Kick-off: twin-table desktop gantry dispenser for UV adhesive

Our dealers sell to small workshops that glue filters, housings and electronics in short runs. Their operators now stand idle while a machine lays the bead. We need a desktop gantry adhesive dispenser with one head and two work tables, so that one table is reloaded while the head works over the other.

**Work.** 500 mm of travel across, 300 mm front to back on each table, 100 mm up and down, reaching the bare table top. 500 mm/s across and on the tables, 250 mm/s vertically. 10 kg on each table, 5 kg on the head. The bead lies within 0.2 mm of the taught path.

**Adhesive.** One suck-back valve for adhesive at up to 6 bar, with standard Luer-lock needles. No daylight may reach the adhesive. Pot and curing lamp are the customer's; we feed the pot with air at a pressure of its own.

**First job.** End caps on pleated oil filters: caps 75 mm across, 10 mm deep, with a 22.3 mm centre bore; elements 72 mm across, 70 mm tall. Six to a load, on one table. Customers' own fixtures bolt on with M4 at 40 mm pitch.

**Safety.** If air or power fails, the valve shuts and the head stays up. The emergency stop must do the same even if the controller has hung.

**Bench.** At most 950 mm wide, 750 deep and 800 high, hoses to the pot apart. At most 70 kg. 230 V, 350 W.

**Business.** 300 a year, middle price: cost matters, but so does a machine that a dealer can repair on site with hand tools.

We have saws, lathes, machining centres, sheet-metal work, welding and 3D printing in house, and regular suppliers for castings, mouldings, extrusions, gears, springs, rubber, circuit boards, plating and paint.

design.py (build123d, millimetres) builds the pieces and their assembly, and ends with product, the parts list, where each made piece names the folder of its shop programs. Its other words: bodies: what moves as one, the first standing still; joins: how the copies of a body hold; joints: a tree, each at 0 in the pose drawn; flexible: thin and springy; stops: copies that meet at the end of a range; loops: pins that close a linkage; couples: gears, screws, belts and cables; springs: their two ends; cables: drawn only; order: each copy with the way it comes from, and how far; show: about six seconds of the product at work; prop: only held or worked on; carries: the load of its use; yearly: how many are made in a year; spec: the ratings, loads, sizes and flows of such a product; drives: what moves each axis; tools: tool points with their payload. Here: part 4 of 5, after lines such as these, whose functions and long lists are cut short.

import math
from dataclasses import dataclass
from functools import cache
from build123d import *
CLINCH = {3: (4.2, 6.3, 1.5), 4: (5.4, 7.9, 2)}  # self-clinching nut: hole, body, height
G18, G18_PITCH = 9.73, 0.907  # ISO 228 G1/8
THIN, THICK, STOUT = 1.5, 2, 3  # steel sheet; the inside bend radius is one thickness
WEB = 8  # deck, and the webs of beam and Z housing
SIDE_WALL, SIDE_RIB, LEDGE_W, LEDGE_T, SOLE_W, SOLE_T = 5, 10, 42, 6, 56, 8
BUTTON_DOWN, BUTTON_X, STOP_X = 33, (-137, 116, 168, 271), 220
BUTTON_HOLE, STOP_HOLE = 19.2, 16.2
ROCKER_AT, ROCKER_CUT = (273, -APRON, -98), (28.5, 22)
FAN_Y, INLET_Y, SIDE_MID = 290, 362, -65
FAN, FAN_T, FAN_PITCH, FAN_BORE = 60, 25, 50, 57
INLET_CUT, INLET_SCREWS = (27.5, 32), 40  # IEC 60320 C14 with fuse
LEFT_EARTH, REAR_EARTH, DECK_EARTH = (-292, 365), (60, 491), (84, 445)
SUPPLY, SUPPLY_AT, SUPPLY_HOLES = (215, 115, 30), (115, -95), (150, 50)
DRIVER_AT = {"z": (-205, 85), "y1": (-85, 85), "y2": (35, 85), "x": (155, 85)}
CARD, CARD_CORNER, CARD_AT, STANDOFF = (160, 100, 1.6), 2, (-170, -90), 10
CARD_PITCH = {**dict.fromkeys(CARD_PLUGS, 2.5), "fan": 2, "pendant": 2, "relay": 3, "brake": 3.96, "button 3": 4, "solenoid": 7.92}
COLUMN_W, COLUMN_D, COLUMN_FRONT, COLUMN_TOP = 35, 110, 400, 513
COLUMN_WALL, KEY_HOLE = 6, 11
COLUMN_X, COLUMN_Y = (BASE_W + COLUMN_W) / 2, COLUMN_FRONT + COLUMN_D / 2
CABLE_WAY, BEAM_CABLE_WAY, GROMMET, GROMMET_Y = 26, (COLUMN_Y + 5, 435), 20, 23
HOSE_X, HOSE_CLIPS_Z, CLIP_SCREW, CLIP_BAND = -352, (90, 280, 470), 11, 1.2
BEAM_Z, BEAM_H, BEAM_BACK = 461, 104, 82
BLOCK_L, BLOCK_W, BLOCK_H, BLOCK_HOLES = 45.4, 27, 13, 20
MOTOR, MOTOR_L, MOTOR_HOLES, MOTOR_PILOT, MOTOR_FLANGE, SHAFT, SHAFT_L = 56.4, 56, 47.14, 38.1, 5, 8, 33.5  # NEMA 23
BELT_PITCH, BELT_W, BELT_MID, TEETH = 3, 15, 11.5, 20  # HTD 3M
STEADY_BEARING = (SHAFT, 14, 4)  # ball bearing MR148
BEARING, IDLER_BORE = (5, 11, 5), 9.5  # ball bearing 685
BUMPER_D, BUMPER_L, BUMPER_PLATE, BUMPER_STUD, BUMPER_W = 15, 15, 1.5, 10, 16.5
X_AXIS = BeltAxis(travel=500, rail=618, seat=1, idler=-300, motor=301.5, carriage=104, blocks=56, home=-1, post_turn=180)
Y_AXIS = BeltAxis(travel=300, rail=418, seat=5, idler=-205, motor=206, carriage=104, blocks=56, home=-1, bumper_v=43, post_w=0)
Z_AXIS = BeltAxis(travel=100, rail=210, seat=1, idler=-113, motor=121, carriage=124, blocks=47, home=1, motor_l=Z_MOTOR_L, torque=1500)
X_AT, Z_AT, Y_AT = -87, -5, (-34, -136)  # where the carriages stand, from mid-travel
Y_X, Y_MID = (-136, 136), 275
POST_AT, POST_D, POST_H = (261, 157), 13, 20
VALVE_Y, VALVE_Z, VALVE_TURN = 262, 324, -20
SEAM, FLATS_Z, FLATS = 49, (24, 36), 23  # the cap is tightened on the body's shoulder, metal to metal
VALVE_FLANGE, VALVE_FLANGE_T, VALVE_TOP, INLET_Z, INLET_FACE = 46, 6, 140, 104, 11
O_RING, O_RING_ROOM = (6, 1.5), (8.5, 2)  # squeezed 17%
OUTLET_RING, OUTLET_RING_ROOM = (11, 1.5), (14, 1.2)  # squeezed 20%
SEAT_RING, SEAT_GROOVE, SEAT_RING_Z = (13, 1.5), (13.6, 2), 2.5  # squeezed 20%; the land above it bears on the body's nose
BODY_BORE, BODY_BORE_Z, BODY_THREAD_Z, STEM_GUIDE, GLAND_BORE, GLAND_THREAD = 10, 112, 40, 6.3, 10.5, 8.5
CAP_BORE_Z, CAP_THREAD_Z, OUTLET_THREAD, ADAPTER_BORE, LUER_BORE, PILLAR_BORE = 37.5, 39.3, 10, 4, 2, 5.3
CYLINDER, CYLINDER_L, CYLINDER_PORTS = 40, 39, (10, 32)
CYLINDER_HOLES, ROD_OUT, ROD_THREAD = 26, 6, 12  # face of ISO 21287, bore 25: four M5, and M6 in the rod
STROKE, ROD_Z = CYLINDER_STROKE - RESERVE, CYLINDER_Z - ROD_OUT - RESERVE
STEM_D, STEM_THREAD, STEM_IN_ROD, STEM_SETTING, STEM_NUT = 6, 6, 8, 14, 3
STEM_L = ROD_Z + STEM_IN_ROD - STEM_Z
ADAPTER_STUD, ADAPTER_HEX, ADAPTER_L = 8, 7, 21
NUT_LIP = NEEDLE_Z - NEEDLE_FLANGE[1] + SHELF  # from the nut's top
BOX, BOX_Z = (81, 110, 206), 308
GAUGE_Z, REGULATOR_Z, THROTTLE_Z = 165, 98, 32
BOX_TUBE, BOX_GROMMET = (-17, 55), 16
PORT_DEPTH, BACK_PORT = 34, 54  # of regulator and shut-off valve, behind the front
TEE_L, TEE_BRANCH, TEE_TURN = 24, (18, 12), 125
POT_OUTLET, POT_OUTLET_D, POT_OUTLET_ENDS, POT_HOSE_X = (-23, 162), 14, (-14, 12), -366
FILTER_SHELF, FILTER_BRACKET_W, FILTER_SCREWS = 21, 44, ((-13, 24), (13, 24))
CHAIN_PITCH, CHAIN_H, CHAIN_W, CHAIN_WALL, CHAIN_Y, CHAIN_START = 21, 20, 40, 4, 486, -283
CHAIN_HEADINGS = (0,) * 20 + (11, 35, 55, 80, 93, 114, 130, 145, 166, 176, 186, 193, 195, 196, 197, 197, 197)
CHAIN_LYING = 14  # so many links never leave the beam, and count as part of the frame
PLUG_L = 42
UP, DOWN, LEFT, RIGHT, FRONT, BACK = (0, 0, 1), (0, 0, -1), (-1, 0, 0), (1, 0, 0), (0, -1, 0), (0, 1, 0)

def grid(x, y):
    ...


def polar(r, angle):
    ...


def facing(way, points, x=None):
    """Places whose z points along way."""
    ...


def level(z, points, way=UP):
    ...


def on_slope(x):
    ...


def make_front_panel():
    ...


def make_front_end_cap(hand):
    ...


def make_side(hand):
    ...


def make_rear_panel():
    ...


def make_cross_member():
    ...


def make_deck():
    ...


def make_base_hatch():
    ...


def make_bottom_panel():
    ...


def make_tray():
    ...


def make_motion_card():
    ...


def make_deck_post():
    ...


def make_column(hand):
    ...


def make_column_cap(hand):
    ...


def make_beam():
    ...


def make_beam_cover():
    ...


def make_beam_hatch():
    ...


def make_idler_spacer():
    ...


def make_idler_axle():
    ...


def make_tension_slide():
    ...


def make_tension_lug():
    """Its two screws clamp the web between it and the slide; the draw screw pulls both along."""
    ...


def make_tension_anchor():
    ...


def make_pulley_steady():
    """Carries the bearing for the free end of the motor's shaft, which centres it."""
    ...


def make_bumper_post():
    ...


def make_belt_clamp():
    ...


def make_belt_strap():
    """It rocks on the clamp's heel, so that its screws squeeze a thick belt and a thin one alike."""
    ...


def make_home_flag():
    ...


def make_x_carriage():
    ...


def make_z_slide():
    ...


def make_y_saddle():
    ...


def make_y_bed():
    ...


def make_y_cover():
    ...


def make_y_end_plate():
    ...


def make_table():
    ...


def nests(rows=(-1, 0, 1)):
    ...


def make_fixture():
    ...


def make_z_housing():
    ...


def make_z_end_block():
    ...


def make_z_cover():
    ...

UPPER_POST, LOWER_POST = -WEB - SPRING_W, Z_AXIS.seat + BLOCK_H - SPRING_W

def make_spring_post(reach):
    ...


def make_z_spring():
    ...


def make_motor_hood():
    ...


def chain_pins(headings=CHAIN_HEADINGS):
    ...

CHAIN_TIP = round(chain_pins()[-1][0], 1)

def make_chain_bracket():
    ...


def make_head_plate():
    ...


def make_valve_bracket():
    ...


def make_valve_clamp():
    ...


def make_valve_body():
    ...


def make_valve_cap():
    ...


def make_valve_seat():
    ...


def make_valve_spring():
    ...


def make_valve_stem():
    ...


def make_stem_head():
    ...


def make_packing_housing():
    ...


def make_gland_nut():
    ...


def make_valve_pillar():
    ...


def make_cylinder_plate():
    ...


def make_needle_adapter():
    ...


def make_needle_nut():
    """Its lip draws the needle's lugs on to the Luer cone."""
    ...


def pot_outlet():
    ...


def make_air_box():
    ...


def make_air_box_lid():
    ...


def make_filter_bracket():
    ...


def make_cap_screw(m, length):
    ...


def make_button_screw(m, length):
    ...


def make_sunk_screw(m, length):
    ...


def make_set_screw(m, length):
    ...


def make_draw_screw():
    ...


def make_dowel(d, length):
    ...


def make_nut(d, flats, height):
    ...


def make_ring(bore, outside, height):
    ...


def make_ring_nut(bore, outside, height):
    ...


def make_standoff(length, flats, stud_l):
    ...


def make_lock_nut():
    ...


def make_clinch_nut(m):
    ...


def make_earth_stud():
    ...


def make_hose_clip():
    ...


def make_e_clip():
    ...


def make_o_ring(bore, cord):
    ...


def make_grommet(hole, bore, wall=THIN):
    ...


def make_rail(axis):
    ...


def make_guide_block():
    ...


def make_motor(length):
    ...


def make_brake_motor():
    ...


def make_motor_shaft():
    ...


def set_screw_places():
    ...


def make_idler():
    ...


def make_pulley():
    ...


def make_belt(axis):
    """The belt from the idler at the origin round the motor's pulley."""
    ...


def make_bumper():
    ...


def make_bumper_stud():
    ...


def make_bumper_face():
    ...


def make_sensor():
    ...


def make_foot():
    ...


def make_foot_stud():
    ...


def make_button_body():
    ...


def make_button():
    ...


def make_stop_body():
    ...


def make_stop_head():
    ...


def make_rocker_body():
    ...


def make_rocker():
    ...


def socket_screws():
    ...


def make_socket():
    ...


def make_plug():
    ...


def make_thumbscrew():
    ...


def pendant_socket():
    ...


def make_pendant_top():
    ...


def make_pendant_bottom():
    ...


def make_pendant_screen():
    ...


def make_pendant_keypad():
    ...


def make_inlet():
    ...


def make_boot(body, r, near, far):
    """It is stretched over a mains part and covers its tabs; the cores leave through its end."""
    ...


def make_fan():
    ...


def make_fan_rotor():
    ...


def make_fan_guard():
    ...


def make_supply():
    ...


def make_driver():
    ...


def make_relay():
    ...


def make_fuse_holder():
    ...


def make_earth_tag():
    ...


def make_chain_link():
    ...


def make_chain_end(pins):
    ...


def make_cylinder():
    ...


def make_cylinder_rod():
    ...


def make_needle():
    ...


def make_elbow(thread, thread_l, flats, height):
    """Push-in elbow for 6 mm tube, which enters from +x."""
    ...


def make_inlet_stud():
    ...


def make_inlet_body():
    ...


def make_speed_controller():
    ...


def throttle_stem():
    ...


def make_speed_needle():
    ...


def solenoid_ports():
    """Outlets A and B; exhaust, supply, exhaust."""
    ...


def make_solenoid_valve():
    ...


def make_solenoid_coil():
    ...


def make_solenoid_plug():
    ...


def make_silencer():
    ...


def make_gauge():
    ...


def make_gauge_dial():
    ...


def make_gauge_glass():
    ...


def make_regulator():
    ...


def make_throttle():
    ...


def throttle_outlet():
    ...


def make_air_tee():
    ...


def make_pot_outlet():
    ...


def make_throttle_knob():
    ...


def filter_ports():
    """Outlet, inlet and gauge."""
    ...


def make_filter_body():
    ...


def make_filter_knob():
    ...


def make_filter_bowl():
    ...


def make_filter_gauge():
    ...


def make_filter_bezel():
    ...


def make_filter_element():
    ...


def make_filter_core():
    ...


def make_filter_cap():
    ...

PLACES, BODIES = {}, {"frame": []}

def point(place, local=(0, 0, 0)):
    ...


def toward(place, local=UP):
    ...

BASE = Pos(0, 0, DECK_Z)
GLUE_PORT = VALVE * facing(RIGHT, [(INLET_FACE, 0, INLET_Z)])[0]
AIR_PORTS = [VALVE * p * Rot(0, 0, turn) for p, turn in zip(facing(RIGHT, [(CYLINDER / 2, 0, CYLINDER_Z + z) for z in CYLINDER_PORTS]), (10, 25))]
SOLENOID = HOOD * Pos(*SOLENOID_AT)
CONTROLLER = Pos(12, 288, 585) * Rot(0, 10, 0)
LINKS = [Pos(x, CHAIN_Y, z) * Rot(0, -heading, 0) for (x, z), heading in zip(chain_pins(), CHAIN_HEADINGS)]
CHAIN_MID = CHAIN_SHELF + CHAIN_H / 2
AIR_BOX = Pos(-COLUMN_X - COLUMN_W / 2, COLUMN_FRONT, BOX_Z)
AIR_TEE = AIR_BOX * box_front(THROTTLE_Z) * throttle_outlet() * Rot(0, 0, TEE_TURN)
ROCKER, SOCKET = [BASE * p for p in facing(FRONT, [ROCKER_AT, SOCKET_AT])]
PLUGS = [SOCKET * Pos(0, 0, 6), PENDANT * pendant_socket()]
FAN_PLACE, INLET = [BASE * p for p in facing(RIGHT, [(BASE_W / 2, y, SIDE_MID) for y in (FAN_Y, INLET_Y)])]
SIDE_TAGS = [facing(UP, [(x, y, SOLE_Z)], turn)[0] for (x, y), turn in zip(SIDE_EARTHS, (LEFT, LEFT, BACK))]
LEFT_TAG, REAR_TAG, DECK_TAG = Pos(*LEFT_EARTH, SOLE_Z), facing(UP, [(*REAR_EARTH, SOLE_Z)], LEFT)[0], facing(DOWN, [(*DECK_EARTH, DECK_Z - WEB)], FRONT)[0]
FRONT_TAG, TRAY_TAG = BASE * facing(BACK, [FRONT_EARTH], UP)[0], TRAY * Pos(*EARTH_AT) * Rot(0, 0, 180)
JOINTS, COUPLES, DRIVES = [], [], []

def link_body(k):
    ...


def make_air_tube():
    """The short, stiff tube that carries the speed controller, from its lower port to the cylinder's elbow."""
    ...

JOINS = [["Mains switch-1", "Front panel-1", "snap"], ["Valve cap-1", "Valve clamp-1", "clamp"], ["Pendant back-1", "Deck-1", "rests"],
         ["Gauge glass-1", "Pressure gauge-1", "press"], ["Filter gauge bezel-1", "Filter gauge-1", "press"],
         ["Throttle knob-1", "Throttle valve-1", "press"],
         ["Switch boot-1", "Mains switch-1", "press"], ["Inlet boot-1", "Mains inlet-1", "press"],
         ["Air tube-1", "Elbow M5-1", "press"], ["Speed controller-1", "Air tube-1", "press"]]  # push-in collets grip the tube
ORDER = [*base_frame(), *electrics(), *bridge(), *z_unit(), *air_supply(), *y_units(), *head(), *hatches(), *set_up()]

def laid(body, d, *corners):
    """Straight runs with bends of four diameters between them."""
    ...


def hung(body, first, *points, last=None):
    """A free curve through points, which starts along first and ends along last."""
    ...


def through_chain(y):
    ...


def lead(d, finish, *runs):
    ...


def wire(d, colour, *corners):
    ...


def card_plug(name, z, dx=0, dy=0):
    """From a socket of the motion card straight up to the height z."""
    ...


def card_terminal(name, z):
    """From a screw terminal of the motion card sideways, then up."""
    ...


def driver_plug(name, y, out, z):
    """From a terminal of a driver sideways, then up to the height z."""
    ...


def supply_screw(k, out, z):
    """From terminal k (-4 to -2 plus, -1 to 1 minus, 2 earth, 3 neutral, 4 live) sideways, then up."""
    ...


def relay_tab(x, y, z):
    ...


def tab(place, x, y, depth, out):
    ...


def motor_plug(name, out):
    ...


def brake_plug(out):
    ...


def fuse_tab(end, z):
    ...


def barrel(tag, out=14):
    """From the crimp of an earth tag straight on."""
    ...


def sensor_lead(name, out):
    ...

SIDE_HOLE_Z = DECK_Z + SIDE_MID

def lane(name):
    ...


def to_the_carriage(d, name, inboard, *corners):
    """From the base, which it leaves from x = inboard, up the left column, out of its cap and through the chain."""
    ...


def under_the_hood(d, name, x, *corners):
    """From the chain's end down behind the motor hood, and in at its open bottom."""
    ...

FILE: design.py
def earthing():
    back = lambda run: run[::-1]
    _, y, low = point(SIDE_TAGS[2], (0, 0, 2.5))
    return [wire(2.5, "green", *tab(INLET, 0, 7, 32, 42), (270, 318, 60), *back(barrel(SIDE_TAGS[0], 38))),
            wire(2.5, "green", *barrel(SIDE_TAGS[1], 16), (278, 250, 40.5), (278, 208, 40.5), *back(barrel(TRAY_TAG, 23))),
            wire(2.5, "green", *barrel(SIDE_TAGS[1], 20), (277, 245, low), (277, 130, low), (296, 70, 80), (296, -10, 89), *back(barrel(FRONT_TAG, 37))),
            wire(2.5, "green", *supply_screw(2, 30, 0)[:2], *back(barrel(TRAY_TAG, 30))),
            wire(2.5, "green", *supply_screw(2, 11, 0)[:2], *back(supply_screw(-1, 11, 0)[:2])),
            wire(2.5, "green", barrel(SIDE_TAGS[2])[0], (REAR_EARTH[0], y, low), barrel(REAR_TAG)[0]),
            wire(2.5, "green", barrel(REAR_TAG)[0], (REAR_EARTH[0], y + 8, low), (LEFT_EARTH[0], y + 8, low), barrel(LEFT_TAG)[0]),
            wire(2.5, "green", *barrel(SIDE_TAGS[2], 30), (-60, y - 6, low + 4), *back(barrel(DECK_TAG, 130)))]  # its loop lets the deck be lifted


def wiring():
    back = lambda run: run[::-1]
    leads = [wire(3.5, "red", *supply_screw(-2, 16, 102), *back(relay_tab(-1, -1, 102))),
             wire(3, "red", *supply_screw(-3, 14, 110), *back(fuse_tab(1, 110))),
             wire(2, "red", *fuse_tab(-1, 114), *back(card_terminal("24 V", 114))),
             wire(2, "black", *supply_screw(-1, 20, 92), (150, 78, 92), (-70, 78, 92), *back(card_terminal("0 V", 92))),
             wire(3, "red", *relay_tab(-1, 1, 106), *back(card_terminal("motor rail", 106))),
             wire(4, "grey", *tab(SOCKET, 0, 0, 9, 25), (-240, 60, 76), *back(card_plug("pendant", 76)))]
    for k, (x, y) in enumerate(grid(6, 8)):
        pin = CARD_PITCH["stop"] * (k - 1.5)
        leads.append(wire(1.5, "red", *tab(BASE * on_slope(STOP_X), x, y, 33.5, 18), (190, 52 + pin, 78), (-125, 52 + pin, 78), *back(card_plug("stop", 78, pin))))
    for pole, colour in ((-1, "red"), (1, "black")):
        pin = pole * CARD_PITCH["fan"] / 2
        leads += [wire(1.5, colour, *relay_tab(1, pole, 96), *back(card_plug("relay", 96, pole * CARD_PITCH["relay"] / 2))),
                  wire(1.5, colour, *card_plug("fan", 106, 0, pin), (-100 + pin, 215 + pin, 106), (290, 215 + pin, 106), (322 + pin, 230, SIDE_HOLE_Z),
                       (322 + pin, FAN_Y - FAN / 2, SIDE_HOLE_Z))]
        for k, x in enumerate(BUTTON_X):
            pin = pole * CARD_PITCH[f"button {k + 1}"] / 2
            socket, y = card_plug(f"button {k + 1}", 72, pin), 26 + 5 * k + pin
            leads.append(wire(1.5, colour, *tab(BASE * on_slope(x), 4.75 * pole, 0, 37, 14), (x - 15, y, 72), (socket[0][0], y, 72), *back(socket)))
    for k, name in enumerate(DRIVER_AT):
        signal, plus, minus = driver_plug(name, -34, 18, 94), driver_plug(name, 12, 24, 100), driver_plug(name, 18, 29, 86)
        socket = card_plug(f"{name} step", 94)
        leads += [wire(4, "grey", *socket, (socket[0][0], 246 - 6 * k, 94), *back(signal)),
                  wire(3, "red", *relay_tab(-1, 1, 100), (-50, 200, 100), (plus[2][0], 255, 100), *back(plus)),
                  wire(3, "black", *supply_screw(k // 2, 14 + 3 * k, 86), (234 + 3 * k, 205 + 4 * k, 86), (minus[2][0], 250, 86), *back(minus))]
    for name, x in zip(("y1", "y2"), Y_X):
        start, motor = driver_plug(name, 34, 22, 0)[:2], motor_plug(name, 25)
        leads += [wire(5, "black", *start, (start[1][0], 402, start[1][2] + 6), *motor),
                  wire(2.5, "black", *card_plug(f"{name} home", 106), *sensor_lead(name, 44))]
    start = driver_plug("x", 34, 22, 0)[:2]
    leads += [wire(5, "black", *start, (start[1][0], COLUMN_Y, SIDE_HOLE_Z), (COLUMN_X + 6, COLUMN_Y, SIDE_HOLE_Z), (COLUMN_X + 6, 460, 434), (330, 460, 429),
                   (255, 460, 428), (200, 460, 428), (200, 483, BEAM_Z + 6), *motor_plug("x", 20)),
              wire(2.5, "black", *card_plug("x home", 80), (-262, 230, 80), (-262, 446, SIDE_HOLE_Z), (-COLUMN_X, 446, SIDE_HOLE_Z), (-COLUMN_X, 446, 380),
                   (-COLUMN_X - 2, 460, 435), *sensor_lead("x", 33))]
    start = driver_plug("z", 34, 22, 0)[:2]
    y = lane("solenoid")
    return [*leads,
            lead(5, "black plastic", to_the_carriage(5, "motor", -230, *start, (start[1][0], 415, 60)), under_the_hood(5, "motor", -114, *motor_plug("z", 25))),
            lead(3, "black plastic", to_the_carriage(3, "brake", -244, *card_plug("brake", 84), (-115, 240, 84), (-244, 255, 84)),
                 under_the_hood(3, "brake", -106, *brake_plug(16))),
            lead(2.5, "black plastic", to_the_carriage(2.5, "sensor", -210, *card_plug("z home", 92), (-210, 430, 92)),
                 under_the_hood(2.5, "sensor", -119, (-119, 415, 548), *sensor_lead("z", 68))),
            lead(4, "black plastic", to_the_carriage(4, "solenoid", -250, *card_plug("solenoid", 80), (-120, 235, 80), (-250, 250, 80)),
                 hung("x carriage", LEFT, (-86, y, 616), (-105, 470, 634), (-85, 460, 655), (-52, 432, 648), (-42, 360, 648), (-34, 312, 652), (-54, 299, 647),
                      (-69, 319, 642.5), last=BACK))]


def tie(body, at, along, bundle):
    place = Plane(at, z_dir=along).location
    return lead(2, "#aab6e6 plastic", [[body, point(place, polar(bundle / 2, a)), toward(place, polar(1, a + 90))] for a in range(0, 361, 60)])


def chain_tie(body, x, z):
    """Holds leads and tubes down on an end bracket of the chain."""
    half, floor = CHAIN_W / 2 - CHAIN_WALL - 0.8, z - CHAIN_H / 2 + 2
    return lead(1.2, "black plastic", laid(body, 1.2, (x, CHAIN_Y - half, floor), (x, CHAIN_Y - half, z + 5), (x, CHAIN_Y + half, z + 5), (x, CHAIN_Y + half, floor)))


def ties():
    return [chain_tie("frame", CHAIN_START - 18, COLUMN_TOP + CHAIN_H / 2), chain_tie("x carriage", CHAIN_TIP - 18, CHAIN_MID),
            tie("z slide", (14, 317, 653), (3, -6, -4), 16), tie("z slide", (2.5, 291, 550), (-5, -1, -6), 15), tie("frame", (-345, -95, 73), (4, 0, 6), 27)]


def tubes():
    into = lambda elbow, height: point(elbow, (19, 0, height))
    high, outlet = AIR_PORTS[1], AIR_BOX * pot_outlet()
    a, b = [SOLENOID * p for p in solenoid_ports()[0]]
    x, y, _ = point(AIR_BOX, (*BOX_TUBE, 0))
    mid, port, rear = AIR_BOX.position.X - BOX[0] / 2, COLUMN_FRONT + PORT_DEPTH, COLUMN_FRONT + BACK_PORT
    throttle, regulator, gauge = [BOX_Z + z for z in (THROTTLE_Z, REGULATOR_Z, GAUGE_Z)]
    air, adhesive, behind = lane("air"), lane("adhesive"), COLUMN_FRONT + COLUMN_D + CLIP_BAND + 3
    return [lead(6, "clear", hung("frame", UP, (-410, 417, 183), (-410, 417, 196), (-406, 424, 228), (-395, 442, 267), (x, y, 300), last=UP),
                 hung("frame", UP, (x, y, 316), (x, y - 9, 366), (x - 5, y + 24, 386), (mid + 7, y + 45, 366), (mid, y + 35, throttle + 3), (mid, rear, throttle),
                      last=FRONT)),
            lead(6, "clear", hung("frame", UP, point(AIR_TEE, (0, 0, TEE_L - 4)), (mid, port, regulator - 28), last=UP)),
            lead(4, "clear", hung("frame", BACK, (mid, rear, regulator), (mid - 6, 482, 440), (mid, 440, gauge), last=FRONT)),
            lead(6, "clear", hung("frame", UP, (mid, port, regulator + 28), (-407, 446, 460), point(outlet, (0, 0, POT_OUTLET_ENDS[0])), last=BACK)),
            lead(6, "clear", laid("frame", 6, *tab(outlet, 0, 0, -POT_OUTLET_ENDS[1], -28), (POT_HOSE_X, 550, 350), (POT_HOSE_X, 550, 3), (POT_HOSE_X, 620, 3))),
            lead(6, "clear", hung("frame", toward(AIR_TEE, RIGHT), point(AIR_TEE, (TEE_BRANCH[0], 0, TEE_BRANCH[1])), (-438, 474, 386), (-428, 476, 445), (x - 6, y, 495),
                                  last=(1, 0, 4)),
                 hung("frame", (3, 0, 5), (x, y, 514), (-368, 466, 530), (-339, 484, 535), (-300, air, 526), last=(5, 0, -1)), through_chain(air),
                 hung("x carriage", LEFT, (-86, air, 615), (-112, 500, 610), (-121, 512, 586), (-112, 514, 541), (-135, 520, 519), (-162, 517, 532), (-157, 495, 566),
                      (-139, 441, 580), (-150, 401, 598), (-153, 395, 624), last=UP)),
            lead(6, "clear", hung("x carriage", UP, into(a, 18), (-57, 378, 688), (-30, 366, 696), last=(1, -1, 0)),
                 hung("z slide", (2, -6, -5), (11, 313, 655), (17, 296, 630), *tab(CONTROLLER, 0, 0, -22, 13))),
            lead(6, "black plastic", hung("x carriage", UP, into(b, 18), (-54, 389, 689), last=(5, -5, 1)),
                 hung("z slide", (2, -3, -2), (17, 318, 655), (33, 297, 629), (37, 303, 590), (15, 299, 566), (0, 295, 551), into(high, 13), last=toward(high, LEFT))),
            lead(6, "black plastic", laid("frame", 6, (HOSE_X, 620, 3), (HOSE_X, behind, 3), (HOSE_X, behind, 490)),
                 hung("frame", UP, (HOSE_X, behind, 503), (-343, 512, 524), (-322, 502, 529), (-296, adhesive, 523), last=RIGHT), through_chain(adhesive),
                 hung("x carriage", LEFT, (-84, adhesive, 616), (-107, 510, 610), (-111, 532, 585), (-110, 528, 547), (-140, 528, 517), (-167, 526, 531),
                      (-161, 521, 566), (-136, 514, 595), (-122, 500, 632), (-95, 480, 658), (-58, 445, 662), (-37, 400, 665)),
                 hung("z slide", (3, -5, -4), (13, 320, 650), (29, 308, 620), (32, 310, 579), (7, 291, 546), (0, 260, 501), (7, 239, 465), (-6, 231, 436),
                      point(GLUE_PORT, (0, 0, 44)), last=toward(GLUE_PORT, DOWN))),
            lead(6.5, "#d9772b plastic", hung("frame", toward(PLUGS[1]), point(PLUGS[1], (0, 0, PLUG_L)), (-306, -59, 144), (-320, -78, 113), (-337, -90, 82), (-362, -87, 66), (-389, -96, 52), (-392, -114, 42),
                                             (-379, -128, 40), (-355, -128, 50), (-345, -119, 64), (-345, -106, 85), (-344, -86, 96), (-343, -67, 90), (-349, -54, 65),
                                             (-355, -58, 39), (-366, -78, 22),
                                             (-364, -104, 26), (-345, -118, 47), (-332, -102, 65), (-343, -71, 69), (-371, -67, 70), (-386, -89, 75), (-370, -116, 80),
                                             (-327, -111, 72), (-299, -108, 60),
                                             (-280, -94, 49), point(PLUGS[0], (0, 0, PLUG_L)), last=BACK))]


def copies(piece, shape):
    return [place * shape for place in PLACES[piece]]


if __name__ == "__main__":
    assembly = Compound(children=[
        *copies("Front panel", make_front_panel()),  # Front panel
        *copies("Left end cap", make_front_end_cap(-1)),  # Left end cap
        *copies("Right end cap", make_front_end_cap(1)),  # Right end cap
        *copies("Left side", make_side(-1)),  # Left side
        *copies("Right side", make_side(1)),  # Right side
        *copies("Rear panel", make_rear_panel()),  # Rear panel
        *copies("Base hatch", make_base_hatch()),  # Base hatch
        *copies("Cross member", make_cross_member()),  # Cross member
        *copies("Deck", make_deck()),  # Deck
        *copies("Bottom panel", make_bottom_panel()),  # Bottom panel
        *copies("Tray", make_tray()),  # Tray
        *copies("Motion card", make_motion_card()),  # Motion card
        *copies("Deck post", make_deck_post()),  # Deck post
        *copies("Left column", make_column(-1)),  # Left column
        *copies("Right column", make_column(1)),  # Right column
        *copies("Left column cap", make_column_cap(-1)),  # Left column cap
        *copies("Right column cap", make_column_cap(1)),  # Right column cap
        *copies("Beam", make_beam()),  # Beam
        *copies("Beam cover", make_beam_cover()),  # Beam cover
        *copies("Beam hatch", make_beam_hatch()),  # Beam hatch
        *copies("Idler spacer", make_idler_spacer()),  # Idler spacer
        *copies("Idler axle", make_idler_axle()),  # Idler axle
        *copies("Tension slide", make_tension_slide()),  # Tension slide
        *copies("Tension lug", make_tension_lug()),  # Tension lug
        *copies("Tension anchor", make_tension_anchor()),  # Tension anchor
        *copies("Pulley steady", make_pulley_steady()),  # Pulley steady
        *copies("Bumper post", make_bumper_post()),  # Bumper post
        *copies("Belt clamp", make_belt_clamp()),  # Belt clamp
        *copies("Belt strap", make_belt_strap()),  # Belt strap
        *copies("Home flag", make_home_flag()),  # Home flag
        *copies("X carriage", make_x_carriage()),  # X carriage
        *copies("Z slide", make_z_slide()),  # Z slide
        *copies("Y saddle", make_y_saddle()),  # Y saddle
        *copies("Y bed", make_y_bed()),  # Y bed
        *copies("Y cover", make_y_cover()),  # Y cover
        *copies("Y end plate", make_y_end_plate()),  # Y end plate
        *copies("Table", make_table()),  # Table
        *copies("Fixture", make_fixture()),  # Fixture
        *copies("Z housing", make_z_housing()),  # Z housing
        *copies("Z end block", make_z_end_block()),  # Z end block
        *copies("Z cover", make_z_cover()),  # Z cover
        *copies("Housing spring post", make_spring_post(UPPER_POST)),  # Housing spring post
        *copies("Slide spring post", make_spring_post(LOWER_POST)),  # Slide spring post
        *copies("Z spring", make_z_spring()),  # Z spring
        *copies("Motor hood", make_motor_hood()),  # Motor hood
        *copies("Chain bracket", make_chain_bracket()),  # Chain bracket
        *copies("Head plate", make_head_plate()),  # Head plate
        *copies("Valve bracket", make_valve_bracket()),  # Valve bracket
        *copies("Valve clamp", make_valve_clamp()),  # Valve clamp
        *copies("Valve body", make_valve_body()),  # Valve body
        *copies("Valve cap", make_valve_cap()),  # Valve cap
        *copies("Valve seat", make_valve_seat()),  # Valve seat
        *copies("Valve spring", make_valve_spring()),  # Valve spring
        *copies("Valve stem", make_valve_stem()),  # Valve stem
        *copies("Stem head", make_stem_head()),  # Stem head
        *copies("Packing housing", make_packing_housing()),  # Packing housing
        *copies("Gland nut", make_gland_nut()),  # Gland nut
        *copies("Valve pillar", make_valve_pillar()),  # Valve pillar
        *copies("Cylinder plate", make_cylinder_plate()),  # Cylinder plate
        *copies("Needle adapter", make_needle_adapter()),  # Needle adapter
        *copies("Needle nut", make_needle_nut()),  # Needle nut
        *copies("Air box", make_air_box()),  # Air box
        *copies("Air box lid", make_air_box_lid()),  # Air box lid
        *copies("Filter bracket", make_filter_bracket()),  # Filter bracket
        *copies("X rail", make_rail(X_AXIS)),  # X rail
        *copies("X guide block", make_guide_block()),  # X guide block
        *copies("X belt", make_belt(X_AXIS)),  # X belt
        *copies("Y rail", make_rail(Y_AXIS)),  # Y rail
        *copies("Y guide block", make_guide_block()),  # Y guide block
        *copies("Y belt", make_belt(Y_AXIS)),  # Y belt
        *copies("Z rail", make_rail(Z_AXIS)),  # Z rail
        *copies("Z guide block", make_guide_block()),  # Z guide block
        *copies("Z belt", make_belt(Z_AXIS)),  # Z belt
        *copies("Stepper motor", make_motor(MOTOR_L)),  # Stepper motor
        *copies("Stepper motor shaft", make_motor_shaft()),  # Stepper motor shaft
        *copies("Brake motor", make_brake_motor()),  # Brake motor
        *copies("Brake motor shaft", make_motor_shaft()),  # Brake motor shaft
        *copies("Drive pulley", make_pulley()),  # Drive pulley
        *copies("Idler", make_idler()),  # Idler
        *copies("Bearing inner ring", make_ring(BEARING[0], 6.9, BEARING[2])),  # Bearing inner ring
        *copies("Bearing outer ring", make_ring(7.3, *BEARING[1:])),  # Bearing outer ring
        *copies("Steady inner ring", make_ring(STEADY_BEARING[0], 10.4, STEADY_BEARING[2])),  # Steady inner ring
        *copies("Steady outer ring", make_ring(10.8, *STEADY_BEARING[1:])),  # Steady outer ring
        *copies("E-clip", make_e_clip()),  # E-clip
        *copies("Bumper", make_bumper()),  # Bumper
        *copies("Bumper stud", make_bumper_stud()),  # Bumper stud
        *copies("Bumper face", make_bumper_face()),  # Bumper face
        *copies("Home sensor", make_sensor()),  # Home sensor
        *copies("Foot", make_foot()),  # Foot
        *copies("Foot stud", make_foot_stud()),  # Foot stud
        *copies("Push button body", make_button_body()),  # Push button body
        *copies("Push button", make_button()),  # Push button
        *copies("Push button nut", make_nut(19, 22, 3)),  # Push button nut
        *copies("Stop disc", make_ring(STOP_HOLE, 40, 0.5)),  # Stop disc
        *copies("Stop button body", make_stop_body()),  # Stop button body
        *copies("Stop button head", make_stop_head()),  # Stop button head
        *copies("Stop button nut", make_ring_nut(16, 20, 4)),  # Stop button nut
        *copies("Mains switch", make_rocker_body()),  # Mains switch
        *copies("Mains rocker", make_rocker()),  # Mains rocker
        *copies("Switch boot", make_boot([side - 0.3 for side in ROCKER_CUT], 0.5, 11, 36)),  # Switch boot
        *copies("Pendant socket", make_socket()),  # Pendant socket
        *copies("Jack post", make_standoff(5, 4.8, 5)),  # Jack post
        *copies("Pendant plug", make_plug()),  # Pendant plug
        *copies("Thumbscrew", make_thumbscrew()),  # Thumbscrew
        *copies("Pendant back", make_pendant_bottom()),  # Pendant back
        *copies("Pendant front", make_pendant_top()),  # Pendant front
        *copies("Pendant screen", make_pendant_screen()),  # Pendant screen
        *copies("Pendant keypad", make_pendant_keypad()),  # Pendant keypad
        *copies("Mains inlet", make_inlet()),  # Mains inlet
        *copies("Inlet boot", make_boot([side - 0.4 for side in INLET_CUT], 2.3, 8, 42)),  # Inlet boot
        *copies("Fan", make_fan()),  # Fan
        *copies("Fan rotor", make_fan_rotor()),  # Fan rotor
        *copies("Fan guard", make_fan_guard()),  # Fan guard
        *copies("Power supply", make_supply()),  # Power supply
        *copies("Stepper driver", make_driver()),  # Stepper driver
        *copies("Stop relay", make_relay()),  # Stop relay
        *copies("Earth tag", make_earth_tag()),  # Earth tag
        *copies("Earth stud", make_earth_stud()),  # Earth stud
        *copies("Card standoff", make_ring(3, CLINCH[3][0], STANDOFF + THICK)),  # Card standoff
        *copies("Fuse holder", make_fuse_holder()),  # Fuse holder
        *copies("Hose clip", make_hose_clip()),  # Hose clip
        *copies("Beam grommet", make_grommet(CABLE_WAY, 23, COLUMN_WALL)),  # Beam grommet
        *copies("Column grommet", make_grommet(GROMMET, 16)),  # Column grommet
        *copies("Base grommet", make_grommet(CABLE_WAY, 23, SIDE_WALL + COLUMN_WALL)),  # Base grommet
        *copies("Tube grommet", make_grommet(BOX_GROMMET, 12)),  # Tube grommet
        *copies("Chain link", make_chain_link()),  # Chain link
        *copies("Chain fixed end", make_chain_end(pins=True)),  # Chain fixed end
        *copies("Chain moving end", make_chain_end(pins=False)),  # Chain moving end
        *copies("Air cylinder", make_cylinder()),  # Air cylinder
        *copies("Cylinder rod", make_cylinder_rod()),  # Cylinder rod
        *copies("Stem O-ring", make_o_ring(*O_RING)),  # Stem O-ring
        *copies("Outlet O-ring", make_o_ring(*OUTLET_RING)),  # Outlet O-ring
        *copies("Nose O-ring", make_o_ring(*OUTLET_RING)),  # Nose O-ring
        *copies("Seat O-ring", make_o_ring(*SEAT_RING)),  # Seat O-ring
        *copies("Stem lock nut", make_nut(6, 10, STEM_NUT)),  # Stem lock nut
        *copies("Needle", make_needle()),  # Needle
        *copies("Elbow M5", make_elbow(5, 4, 8, 13)),  # Elbow M5
        *copies("Elbow G18", make_elbow(G18, 6, 13, 18)),  # Elbow G18
        *copies("Long elbow G18", make_elbow(G18, 6, 13, 26)),  # Long elbow G18
        *copies("Inlet fitting stud", make_inlet_stud()),  # Inlet fitting stud
        *copies("Inlet fitting", make_inlet_body()),  # Inlet fitting
        *copies("Speed controller", make_speed_controller()),  # Speed controller
        *copies("Speed controller screw", make_speed_needle()),  # Speed controller screw
        *copies("Solenoid valve", make_solenoid_valve()),  # Solenoid valve
        *copies("Solenoid coil", make_solenoid_coil()),  # Solenoid coil
        *copies("Solenoid plug", make_solenoid_plug()),  # Solenoid plug
        *copies("Air tube", make_air_tube()),  # Air tube
        *copies("Silencer", make_silencer()),  # Silencer
        *copies("Pressure gauge", make_gauge()),  # Pressure gauge
        *copies("Gauge dial", make_gauge_dial()),  # Gauge dial
        *copies("Gauge glass", make_gauge_glass()),  # Gauge glass
        *copies("Regulator", make_regulator()),  # Regulator
        *copies("Regulator nut", make_ring_nut(30, 38, 6)),  # Regulator nut
        *copies("Throttle valve", make_throttle()),  # Throttle valve
        *copies("Throttle nut", make_nut(12, 15, 3)),  # Throttle nut
        *copies("Throttle knob", make_throttle_knob()),  # Throttle knob
        *copies("Air tee", make_air_tee()),  # Air tee
        *copies("Pot outlet", make_pot_outlet()),  # Pot outlet
        *copies("Pot outlet nut", make_nut(POT_OUTLET_D, 17, 4)),  # Pot outlet nut
        *copies("Filter regulator", make_filter_body()),  # Filter regulator
        *copies("Filter knob", make_filter_knob()),  # Filter knob
        *copies("Filter nut", make_ring_nut(30, 37, 9)),  # Filter nut
        *copies("Filter bowl", make_filter_bowl()),  # Filter bowl
        *copies("Filter gauge", make_filter_gauge()),  # Filter gauge
        *copies("Filter gauge bezel", make_filter_bezel()),  # Filter gauge bezel
        *copies("Filter element", make_filter_element()),  # Filter element
        *copies("Filter core", make_filter_core()),  # Filter core
        *copies("Filter end cap", make_filter_cap()),  # Filter end cap
        *copies("Dowel 4x12", make_dowel(4, 12)),  # Dowel 4x12
        *copies("Dowel 5x32", make_dowel(5, 32)),  # Dowel 5x32
        *copies("Dowel 6x16", make_dowel(6, 16)),  # Dowel 6x16
        *copies("Lock nut M4", make_lock_nut()),  # Lock nut M4
        *copies("Clinch nut M3", make_clinch_nut(3)),  # Clinch nut M3
        *copies("Clinch nut M4", make_clinch_nut(4)),  # Clinch nut M4
        *copies("Washer M4", make_ring(4.3, 9, 0.8)),  # Washer M4
        *copies("Foot washer", make_ring(8.4, 24, THICK)),  # Foot washer
        *copies("Black button screw M3x8", make_button_screw(3, 8)),  # Black button screw M3x8
        *copies("Black cap screw M4x12", make_cap_screw(4, 12)),  # Black cap screw M4x12
        *copies("Black cap screw M4x25", make_cap_screw(4, 25)),  # Black cap screw M4x25
        *copies("Black cap screw M5x45", make_cap_screw(5, 45)),  # Black cap screw M5x45
        *copies("Button screw M3x6", make_button_screw(3, 6)),  # Button screw M3x6
        *copies("Button screw M3x12", make_button_screw(3, 12)),  # Button screw M3x12
        *copies("Button screw M4x6", make_button_screw(4, 6)),  # Button screw M4x6
        *copies("Button screw M4x8", make_button_screw(4, 8)),  # Button screw M4x8
        *copies("Button screw M4x10", make_button_screw(4, 10)),  # Button screw M4x10
        *copies("Button screw M4x12", make_button_screw(4, 12)),  # Button screw M4x12
        *copies("Button screw M4x30", make_button_screw(4, 30)),  # Button screw M4x30
        *copies("Button screw M4x40", make_button_screw(4, 40)),  # Button screw M4x40
        *copies("Cap screw M3x6", make_cap_screw(3, 6)),  # Cap screw M3x6
        *copies("Cap screw M3x8", make_cap_screw(3, 8)),  # Cap screw M3x8
        *copies("Cap screw M3x10", make_cap_screw(3, 10)),  # Cap screw M3x10
        *copies("Cap screw M3x12", make_cap_screw(3, 12)),  # Cap screw M3x12
        *copies("Cap screw M3x25", make_cap_screw(3, 25)),  # Cap screw M3x25
        *copies("Cap screw M3x30", make_cap_screw(3, 30)),  # Cap screw M3x30
        *copies("Cap screw M4x8", make_cap_screw(4, 8)),  # Cap screw M4x8
        *copies("Cap screw M4x12", make_cap_screw(4, 12)),  # Cap screw M4x12
        *copies("Cap screw M4x16", make_cap_screw(4, 16)),  # Cap screw M4x16
        *copies("Cap screw M4x20", make_cap_screw(4, 20)),  # Cap screw M4x20
        *copies("Cap screw M4x30", make_cap_screw(4, 30)),  # Cap screw M4x30
        *copies("Cap screw M4x40", make_cap_screw(4, 40)),  # Cap screw M4x40
        *copies("Cap screw M5x30", make_cap_screw(5, 30)),  # Cap screw M5x30
        *copies("Cap screw M6x16", make_cap_screw(6, 16)),  # Cap screw M6x16
        *copies("Hexagon screw M4x20", make_draw_screw()),  # Hexagon screw M4x20
        *copies("Set screw M3x5", make_set_screw(3, 5)),  # Set screw M3x5
        *copies("Sunk screw M3x8", make_sunk_screw(3, 8)),  # Sunk screw M3x8
        *copies("Sunk screw M3x10", make_sunk_screw(3, 10)),  # Sunk screw M3x10
        *copies("Sunk screw M3x12", make_sunk_screw(3, 12)),  # Sunk screw M3x12
        *copies("Sunk screw M3x20", make_sunk_screw(3, 20)),  # Sunk screw M3x20
        *copies("Sunk screw M4x16", make_sunk_screw(4, 16)),  # Sunk screw M4x16
        *copies("Sunk screw M4x20", make_sunk_screw(4, 20)),  # Sunk screw M4x20
        *copies("Sunk screw M5x12", make_sunk_screw(5, 12)),  # Sunk screw M5x12
        *copies("Sunk screw M5x16", make_sunk_screw(5, 16)),  # Sunk screw M5x16
    ])


# ======== The product

PLATE, EXTRUSION, SHEET = "aluminium 6061-T6", "aluminium 6063-T6", "aluminium 5052-H32"
STEEL, GALVANISED, STAINLESS = "steel DC01", "galvanised steel DX51D", "stainless steel 303"
SILVER, BRIGHT, COPPER, BLACK_ANODISED = "#d3d6da anodised aluminium", "#a4abb2 anodised aluminium", "#b4561c anodised aluminium", "#1c1c20 anodised aluminium"
BARE, ZINC, STEEL_LOOK, GREY, BLACK, ORANGE = "aluminium", "zinc steel", "stainless steel", "#c4c3bb paint", "black plastic", "#d4702c plastic"
STEPPER = "hybrid stepper motor 57HS56, NEMA 23, 2.8 A, 1.2 N m, shaft 8 x 33.5 with flat, plug-in lead"
BRAKE_STEPPER = "hybrid stepper motor with power-off brake, NEMA 23 x 65 + 35, 2.8 A, 1.5 N m, brake 2 N m 24 V 6 W, shaft 8 x 33.5 with flat, plug-in leads"
FOOT = "rubber foot with stud 50 x 20, M8 x 23, 120 kg"
BUTTON = "stainless flush push button switch M19, momentary, 5 A, solder tabs"
STOP = "emergency stop switch LA16, M16, mushroom 30, latching, 2 NC, 3 A"
MAINS_SWITCH = "snap-in rocker switch KCD4, lit, two poles, 230 V 16 A"
TEACH_PENDANT = "teach pendant with display and 32 keys, RS232, 5 V"
AXIAL_FAN = "fan 6025, 24 V 2 W"
AIR_CYLINDER = "short-stroke air cylinder 25 x 5, double-acting, inside thread M6"
GLUE_FITTING = "long straight push-in fitting G1/8 with PTFE seal, 6 mm hose, 10 bar"
SPEED_CONTROLLER = "in-line one-way air flow control, 6 mm tube, 10 bar"
SOLENOID_VALVE = "pneumatic solenoid valve 5/2, G1/8, 24 V DC 3 W, 22 wide"
GAUGE = "flanged panel pressure gauge 40, 0 to 10 bar"
REGULATOR = "panel air regulator, relieving, with back-flow, 0.5 to 8 bar, 6 mm tube"
THROTTLE = "panel shut-off valve 3/2 that vents its outlet, 6 mm tube and G1/8, 10 bar"
BULKHEAD = "push-in bulkhead union PM6, 10 bar"

BUFFER = "rubber buffer 15 x 15 with stud M4 and steel face, 70 Shore A, 110 N/mm, 2 J at 6 mm"
STEADY = "miniature ball bearing MR148ZZ, 8 x 14 x 4, C 0.82 kN"
FILTER_REGULATOR = "air filter-regulator G1/8 with gauge, 0.5 to 8 bar"
CHAIN = "cable drag chain 16 x 32, 37 links, with end brackets"
SCREW_STANDARDS = {"cap": "ISO4762", "button": "ISO7380", "sunk": "ISO10642", "set": "ISO4026", "hexagon": "ISO4017"}


def listed(threads):
    return {"threads": sum(threads, [])} if threads else {}


def made(piece, material, finish, *threads):
    return {piece: {"folder": piece.lower().replace(" ", "_"), "material": material, "finish": finish, **listed(threads)}}


def unit(name, material, finish, grams, *threads):
    return {"bought": name, "material": material, "finish": finish, "grams": grams, **listed(threads)}


def male(d, pitch, z0, z1):
    return [{"male": True, "d": d, "pitch": pitch, "from": [0, 0, z0], "to": [0, 0, z1]}]


def female(d, pitch, places, depth):
    return [{"male": False, "d": d, "pitch": pitch, "from": point(p), "to": point(p, (0, 0, -depth))} for p in places]


def rail_name(axis):
    return f"profile rail and carriage miniature 12, long, {axis.rail} long, 3.72 kN"


def belt_unit(axis):
    name = f"timing belt round-tooth 3 mm, 15 wide, endless, {axis.belt()} long, {axis.belt() // BELT_PITCH} teeth"
    return {**unit(name, "rubber", "black rubber", round(0.033 * axis.belt())), "flexible": True}


def screw_unit(piece):
    *colour, kind, _, size = piece.split()
    return {"bought": f"{SCREW_STANDARDS[kind.lower()]} {size}", "finish": "blackened steel" if colour else STEEL_LOOK}


def bead(radius=20, sides=24):
    """The moves that lay a ring of adhesive in the right-hand end cap."""
    x, y = nests((0,))[1]
    x, y = Y_X[0] + x - X_AT, VALVE_Y - (Y_MID + Y_AT[0] + y)
    return [{"x": round(x + dx, 1), "y1": round(y + dy, 1)} for dx, dy in (polar(radius, 360 * k / sides) for k in range(sides + 1))]


def chain_pose(x):
    """The chain's joints with the carriage at x: its bow rolls along, and tightens until the end meets the bracket."""
    roll, tighten, first, last = 0, 1, CHAIN_HEADINGS.count(0) - 1, len(LINKS) - 1
    end_x, end_z = chain_pins()[-1]
    for _ in range(100):
        places = [min(max(first + (k - first - roll) * tighten, 0), last) for k in range(last + 1)]
        headings = [CHAIN_HEADINGS[int(p)] * (1 - p % 1) + CHAIN_HEADINGS[math.ceil(p)] * (p % 1) for p in places]
        tip_x, tip_z = chain_pins(headings)[-1]
        roll += (end_x + x - tip_x) / (2 * CHAIN_PITCH)
        tighten += (tip_z - end_z) / 200
    turned_by = [new - old for new, old in zip(headings, CHAIN_HEADINGS)]
    return {link_body(k): round(turned_by[k] - turned_by[k - 1], 3) for k in range(CHAIN_LYING, last + 1)}


def go(seconds, **axes):
    return {"move": {**axes, **(chain_pose(axes["x"]) if "x" in axes else {})}, "seconds": seconds, "steady": "x" in axes}


def traverse(seconds, start, end):
    """A straight move of the axes, in steps of a quarter of a chain link."""
    count = math.ceil(abs(end["x"] - start["x"]) / (CHAIN_PITCH / 4))
    return [go(round(seconds / count, 3), **{axis: round(start[axis] + (end[axis] - start[axis]) * k / count, 1) for axis in end}) for k in range(1, count + 1)]


def show():
    rest, across = {"x": 0, "y1": 0, "y2": 0}, {"x": 250, "y1": -110, "y2": 190}
    return [go(0.4, z=50), *traverse(0.4, rest, bead()[0]), go(0.4, z=-28), go(0.1, valve=STROKE), *[go(0.05, **move) for move in bead()[1:]], go(0.1, valve=0),
            go(0.4, z=50),
            *traverse(1, {**rest, **bead()[-1]}, across), go(0.4, z=-40), go(0.1, valve=STROKE), go(0.6, y2=60), go(0.1, valve=0), go(0.4, z=50),
            *traverse(0.8, {**across, "y2": 60}, rest), go(0.3, z=0)]


product = {
    "name": "Twin-table desktop gantry adhesive dispenser",
    "yearly": 300,
    "pieces": {
        **made("Front panel", EXTRUSION, SILVER),
        **made("Left end cap", SHEET, SILVER),
        **made("Right end cap", SHEET, SILVER),
        **made("Left side", EXTRUSION, SILVER),
        **made("Right side", EXTRUSION, SILVER),
        **made("Rear panel", EXTRUSION, SILVER),
        **made("Base hatch", SHEET, SILVER),
        **made("Cross member", PLATE, BARE),
        **made("Deck", PLATE, BRIGHT, female(6, 1, level(0, [POST_AT]), WEB)),
        **made("Bottom panel", GALVANISED, ZINC),
        **made("Tray", GALVANISED, ZINC),
        **made("Motion card", "FR4", "green plastic"),
        **made("Deck post", STAINLESS, STEEL_LOOK, male(6, 1, -2, -WEB)),
        **made("Left column", EXTRUSION, SILVER),
        **made("Right column", EXTRUSION, SILVER),
        **made("Left column cap", SHEET, BRIGHT),
        **made("Right column cap", SHEET, BRIGHT),
        **made("Beam", EXTRUSION, SILVER),
        **made("Beam cover", EXTRUSION, SILVER),
        **made("Beam hatch", SHEET, SILVER),
        **made("Idler spacer", STAINLESS, STEEL_LOOK),
        **made("Idler axle", "steel C45", "blackened steel"),
        **made("Tension slide", PLATE, BARE),
        **made("Tension lug", PLATE, BARE),
        **made("Tension anchor", PLATE, BARE),
        **made("Pulley steady", PLATE, BARE),
        **made("Bumper post", PLATE, BARE),
        **made("Belt clamp", PLATE, BARE),
        **made("Belt strap", "structural steel S355", ZINC),
        **made("Home flag", GALVANISED, ZINC),
        **made("X carriage", PLATE, SILVER),
        **made("Z slide", PLATE, SILVER),
        **made("Y saddle", PLATE, SILVER),
        **made("Y bed", EXTRUSION, BARE),
        **made("Y cover", EXTRUSION, BRIGHT),
        **made("Y end plate", STEEL, "#39404c paint"),
        **made("Table", PLATE, BRIGHT),
        **made("Fixture", "phenolic laminate", "#a9502a plastic"),
        **made("Z housing", EXTRUSION, SILVER),
        **made("Z end block", PLATE, SILVER),
        **made("Z cover", SHEET, SILVER),
        **made("Housing spring post", STAINLESS, STEEL_LOOK),
        **made("Slide spring post", STAINLESS, STEEL_LOOK),
        **made("Z spring", "spring steel", "blackened steel"),
        **made("Motor hood", STEEL, GREY),
        **made("Chain bracket", STEEL, GREY),
        **made("Head plate", PLATE, SILVER),
        **made("Valve bracket", PLATE, BLACK_ANODISED),
        **made("Valve clamp", PLATE, BLACK_ANODISED),
        **made("Valve body", PLATE, COPPER, male(20, 1, SEAM - 2, BODY_THREAD_Z), female(12, 1, [Pos(0, 0, VALVE_TOP)], 8.5)),
        **made("Valve cap", PLATE, COPPER, female(20, 1, [Pos(0, 0, SEAM)], SEAM - CAP_THREAD_Z),
               female(10, 1, level(OUTLET_THREAD, [(0, 0)]), OUTLET_THREAD - OUTLET_RING_ROOM[1])),
        **made("Valve seat", "PTFE", "white plastic"),
        **made("Valve spring", "stainless steel 304", STEEL_LOOK),
        **made("Valve stem", STAINLESS, STEEL_LOOK, male(4, 0.7, -1.4, -STEM_THREAD), male(6, 1, STEM_L - STEM_SETTING, STEM_L)),
        **made("Stem head", STAINLESS, STEEL_LOOK, female(4, 0.7, [Location()], STEM_THREAD + 1.5)),
        **made("Packing housing", "PTFE", "white plastic"),
        **made("Gland nut", STAINLESS, STEEL_LOOK, male(12, 1, 6, 0)),
        **made("Valve pillar", PLATE, COPPER),
        **made("Cylinder plate", PLATE, BARE),
        **made("Needle adapter", STAINLESS, STEEL_LOOK, male(10, 1, 2, ADAPTER_STUD), male(12, 1, -ADAPTER_HEX - 2, -ADAPTER_L)),
        **made("Needle nut", STAINLESS, STEEL_LOOK, female(12, 1, [Location()], -NUT_LIP - 2)),
        **made("Air box", STEEL, GREY),
        **made("Air box lid", STEEL, GREY),
        **made("Filter bracket", "structural steel S355", "black paint"),
        "X rail": unit(rail_name(X_AXIS), "bearing steel", "ground steel", round(0.65 * X_AXIS.rail)),
        "X guide block": unit(rail_name(X_AXIS), "bearing steel", "ground steel", 54, female(3, 0.5, level(BLOCK_H, grid(BLOCK_HOLES, BLOCK_HOLES)), 3.5)),
        "X belt": belt_unit(X_AXIS),
        "Y rail": unit(rail_name(Y_AXIS), "bearing steel", "ground steel", round(0.65 * Y_AXIS.rail)),
        "Y guide block": unit(rail_name(Y_AXIS), "bearing steel", "ground steel", 54, female(3, 0.5, level(BLOCK_H, grid(BLOCK_HOLES, BLOCK_HOLES)), 3.5)),
        "Y belt": belt_unit(Y_AXIS),
        "Z rail": unit(rail_name(Z_AXIS), "bearing steel", "ground steel", round(0.65 * Z_AXIS.rail)),
        "Z guide block": unit(rail_name(Z_AXIS), "bearing steel", "ground steel", 54, female(3, 0.5, level(BLOCK_H, grid(BLOCK_HOLES, BLOCK_HOLES)), 3.5)),
        "Z belt": belt_unit(Z_AXIS),
        "Stepper motor": unit(STEPPER, "laminated steel", "black paint", 680),
        "Stepper motor shaft": unit(STEPPER, STAINLESS, "ground steel", 20),
        "Brake motor": unit(BRAKE_STEPPER, "laminated steel", "black paint", 1200),
        "Brake motor shaft": unit(BRAKE_STEPPER, STAINLESS, "ground steel", 20),
        "Drive pulley": unit("timing pulley HTD 3M, 20 teeth, 15 mm belt, bore 8", "brass", "brass", 48,
                             female(3, 0.5, [p * Pos(0, 0, z) for p, z in zip(set_screw_places(), (0.5, 0))], 5)),
        "Idler": unit("toothed idler pulley HTD 3M, 20 teeth, 15 mm belt, flanged, seats 11", "aluminium", BARE, 9),
        "Bearing inner ring": {"bought": "BEARING 685"},
        "Bearing outer ring": {"bought": "BEARING 685"},
        "Steady inner ring": unit(STEADY, "bearing steel", "ground steel", 0.8),
        "Steady outer ring": unit(STEADY, "bearing steel", "ground steel", 1.4),
        "E-clip": {"bought": "DIN6799 3.2"},
        "Bumper": unit(BUFFER, "rubber", "black rubber", 2.5),
        "Bumper stud": unit(BUFFER, "zinc steel", ZINC, 3, male(4, 0.7, 0, -BUMPER_STUD)),
        "Bumper face": unit(BUFFER, "zinc steel", ZINC, 2),
        "Home sensor": unit("slotted optical sensor, 5 mm slot, 24 V NPN, with lead", "pa6", BLACK, 4),
        "Foot": unit(FOOT, "rubber", "black rubber", 36),
        "Foot stud": unit(FOOT, "zinc steel", ZINC, 36, male(8, 1.25, 0, 23)),
        "Push button body": unit(BUTTON, "stainless steel 304", STEEL_LOOK, 22, male(19, 1, 0, -16)),
        "Push button": unit(BUTTON, "stainless steel 304", STEEL_LOOK, 4),
        "Push button nut": unit(BUTTON, "nickel brass", "nickel", 4, female(19, 1, [Pos(0, 0, 3)], 3)),
        "Stop disc": unit("emergency stop legend disc 40 for a 16 mm hole", "PVC", "yellow plastic", 1),
        "Stop button body": unit(STOP, "pa6", BLACK, 10, male(16, 1, -0.5, -9.5)),
        "Stop button head": unit(STOP, "pa6", "red plastic", 6),
        "Stop button nut": unit(STOP, "pa6", "grey plastic", 1.5, female(16, 1, [Pos(0, 0, 4)], 4)),
        "Mains switch": unit(MAINS_SWITCH, "pa6", BLACK, 12),
        "Mains rocker": unit(MAINS_SWITCH, "PC", "#a81c12 plastic", 2),
        "Switch boot": unit("insulating boot for a KCD4 body", "rubber", "black rubber", 3),
        "Pendant socket": unit("D-sub panel socket, 9 pins", "zinc steel", "nickel", 7),
        "Jack post": unit("D-sub jack post M3 x 5 + 5", "brass", "nickel", 1, male(3, 0.5, 0, -5), female(3, 0.5, [Pos(0, 0, 5)], 4.2)),
        "Pendant plug": unit("moulded D-sub plug of the pendant lead, 9 pins", "PVC", ORANGE, 20),
        "Thumbscrew": unit("D-sub thumbscrew M3", "zinc steel", ORANGE, 2, male(3, 0.5, -11, -15.5)),
        "Pendant back": unit(TEACH_PENDANT, "ABS", ORANGE, 120),
        "Pendant front": unit(TEACH_PENDANT, "ABS", BLACK, 230, female(3, 0.5, [pendant_socket() * p for p in socket_screws()], 5)),
        "Pendant screen": unit(TEACH_PENDANT, "glass", "#2b3338 plastic", 30),
        "Pendant keypad": unit(TEACH_PENDANT, "PET", "#a9b8c8 plastic", 10),
        "Mains inlet": unit("IEC appliance inlet C14, 10 A, with fuse, screwed, 4.8 mm tabs", "pa6", BLACK, 18),
        "Inlet boot": unit("insulating boot for a C14 body", "rubber", "black rubber", 5),
        "Fan": unit(AXIAL_FAN, "PBT", BLACK, 40),
        "Fan rotor": unit(AXIAL_FAN, "PBT", BLACK, 20),
        "Fan guard": unit("wire finger guard 60", "zinc steel", "chrome", 10),
        "Power supply": unit("enclosed power supply 24 V 350 W, 14.6 A, 215 x 115 x 30", "aluminium", BARE, 760, female(4, 0.7, level(0, grid(*SUPPLY_HOLES), DOWN), 4)),
        "Stepper driver": unit("two-phase microstep driver, 20 to 50 V, 4.2 A peak, ready output, 118 x 75.5 x 34", "aluminium", "black paint", 280),
        "Stop relay": unit("flanged power relay 30 A, 24 V 660 ohm coil with diode", "pa6", BLACK, 90),
        "Earth tag": unit("toothed earth ring terminal M4, 2.5 mm2", "copper", "tin", 1),
        "Earth stud": {"bought": "STUD M4x10"},
        "Card standoff": {"bought": "STANDOFF M3x12"},
        "Fuse holder": unit("covered chassis fuse holder with a 5 x 20 fuse T2 A", "pa6", BLACK, 9),
        "Hose clip": unit("nylon P-clip 6 mm, 10 wide, M4, black", "pa6", BLACK, 0.65),
        "Beam grommet": unit("sleeve grommet 26 x 23 for a wall of 6", "rubber", "black rubber", 2),
        "Column grommet": unit("open grommet 20 x 16 for 1.5 sheet", "rubber", "black rubber", 2),
        "Base grommet": unit("sleeve grommet 26 x 23 for a wall of 11", "rubber", "black rubber", 3),
        "Tube grommet": unit("open grommet 16 x 12 for 1.5 sheet", "rubber", "black rubber", 1),
        "Chain link": unit(CHAIN, "pa6", BLACK, 5),
        "Chain fixed end": unit(CHAIN, "pa6", BLACK, 7),
        "Chain moving end": unit(CHAIN, "pa6", BLACK, 7),
        "Air cylinder": unit(AIR_CYLINDER, "aluminium", BARE, 115, female(5, 0.8, level(0, grid(CYLINDER_HOLES, CYLINDER_HOLES), DOWN), 10),
                             female(5, 0.8, facing(RIGHT, [(CYLINDER / 2, 0, z) for z in CYLINDER_PORTS]), 5)),
        "Cylinder rod": unit(AIR_CYLINDER, "stainless steel", STEEL_LOOK, 30, female(6, 1, level(-ROD_OUT, [(0, 0)], DOWN), ROD_THREAD)),
        "Stem O-ring": {"bought": "ORING 6x1.5", "material": "rubber FKM"},
        "Outlet O-ring": {"bought": "ORING 11x1.5", "material": "rubber FKM"},
        "Nose O-ring": {"bought": "ORING 11x1.5", "material": "rubber FKM"},
        "Seat O-ring": {"bought": "ORING 13x1.5", "material": "rubber FKM"},
        "Stem lock nut": {"bought": "ISO4035 M6", "finish": STEEL_LOOK},
        "Needle": unit("tapered dispensing needle, Luer-lock hub ISO 80369-7, 67 long, bore 1", "stainless steel 304", STEEL_LOOK, 6),
        "Elbow M5": unit("push-in elbow fitting PL6-M5, 10 bar", "pbt", BLACK, 7, male(5, 0.8, 0, -4)),
        "Elbow G18": unit("push-in elbow fitting PL6-01, 10 bar", "pbt", BLACK, 12, male(G18, G18_PITCH, 0, -6)),
        "Long elbow G18": unit("long push-in elbow fitting PLL6-01, 10 bar", "pbt", BLACK, 18, male(G18, G18_PITCH, 0, -6)),
        "Inlet fitting stud": unit(GLUE_FITTING, "stainless steel", "nickel", 12, male(G18, G18_PITCH, 0, -5.5)),
        "Inlet fitting": unit(GLUE_FITTING, "PP", BLACK, 7),
        "Speed controller": unit(SPEED_CONTROLLER, "pbt", BLACK, 22, female(4, 0.5, [throttle_stem() * Pos(0, 0, 34)], 8)),
        "Speed controller screw": unit(SPEED_CONTROLLER, "brass", "nickel", 5, male(4, 0.5, 34, 28)),
        "Solenoid valve": unit(SOLENOID_VALVE, "aluminium", "#e4e2da paint", 130, female(G18, G18_PITCH, sum(solenoid_ports(), []), 7)),
        "Solenoid coil": unit(SOLENOID_VALVE, "pa6", BLACK, 55),
        "Solenoid plug": unit(SOLENOID_VALVE, "PC", "dark grey plastic", 15),
        "Air tube": {**unit("polyurethane air tube 6 x 4, 10 bar", "TPU", "clear", 2), "flexible": True},
        "Silencer": unit("exhaust silencer G1/8", "HDPE", "#1f62b0 plastic", 4, male(G18, G18_PITCH, 0, -6)),
        "Pressure gauge": unit(GAUGE, "steel", "black paint", 85),
        "Gauge dial": unit(GAUGE, "aluminium", "white paint", 3),
        "Gauge glass": unit(GAUGE, "acrylic", "clear", 1),
        "Regulator": unit(REGULATOR, "aluminium", BLACK, 200, male(30, 1.5, -THIN, 8)),
        "Regulator nut": unit(REGULATOR, "pa6", "#8e1620 plastic", 3, female(30, 1.5, [Pos(0, 0, 6)], 6)),
        "Throttle valve": unit(THROTTLE, "brass", "nickel", 60, male(12, 1, -THIN, 5), female(G18, G18_PITCH, [throttle_outlet()], 7)),
        "Throttle nut": unit(THROTTLE, "brass", "nickel", 2, female(12, 1, [Pos(0, 0, 3)], 3)),
        "Throttle knob": unit(THROTTLE, "ABS", BLACK, 5),
        "Air tee": unit("push-in run tee PD6-01, 10 bar", "pbt", BLACK, 12, male(G18, G18_PITCH, 0, -6)),
        "Pot outlet": unit(BULKHEAD, "brass", "nickel", 26, male(POT_OUTLET_D, 1, 0, POT_OUTLET_ENDS[0])),
        "Pot outlet nut": unit(BULKHEAD, "brass", "nickel", 3, female(POT_OUTLET_D, 1, [Pos(0, 0, 4)], 4)),
        "Filter regulator": unit(FILTER_REGULATOR, "aluminium", BARE, 180, female(30, 1.5, [Pos(0, 0, FILTER_SHELF)], 8),
                                 female(34, 1.5, level(-FILTER_SHELF, [(0, 0)], DOWN), 8), female(G18, G18_PITCH, filter_ports(), 8)),
        "Filter knob": unit(FILTER_REGULATOR, "pa6", BLACK, 40, male(30, 1.5, FILTER_SHELF + 12, FILTER_SHELF - 7)),
        "Filter nut": unit(FILTER_REGULATOR, "pa6", BLACK, 4, female(30, 1.5, [Pos(0, 0, 9)], 9)),
        "Filter bowl": unit(FILTER_REGULATOR, "PC", "#a98f1c plastic", 20, male(34, 1.5, -FILTER_SHELF, 7 - FILTER_SHELF)),
        "Filter gauge": unit(FILTER_REGULATOR, "steel", "black paint", 50, male(G18, G18_PITCH, 0, -6)),
        "Filter gauge bezel": unit(FILTER_REGULATOR, "steel", "chrome", 10),
        "Filter element": {**unit("pleated oil filter element 72 x 70", "card", "#e08a28 paint", 35), "prop": True},
        "Filter core": {**unit("flanged core tube of the filter element", "zinc steel", "#6d5a55 paint", 33), "prop": True},
        "Filter end cap": {**unit("filter end cap 75", "PP", "#c9b3b4 plastic", 7), "prop": True},
        **{piece: {"bought": f"ISO2338 {piece.split()[1]}"} for piece in PLACES if piece.startswith("Dowel")},
        "Lock nut M4": {"bought": "ISO10511 M4"},
        "Clinch nut M3": {"bought": "CLINCH M3"},
        "Clinch nut M4": {"bought": "CLINCH M4"},
        "Washer M4": {"bought": "ISO7089 M4"},
        "Foot washer": unit("large or penny washer ISO7093 M8, 24 x 2, zinc steel", "zinc steel", ZINC, 6),
        **{piece: screw_unit(piece) for piece in PLACES if " screw M" in piece},
    },
    "bodies": BODIES,
    "joins": JOINS,
    "joints": JOINTS,
    "couples": COUPLES,
    "drives": DRIVES,
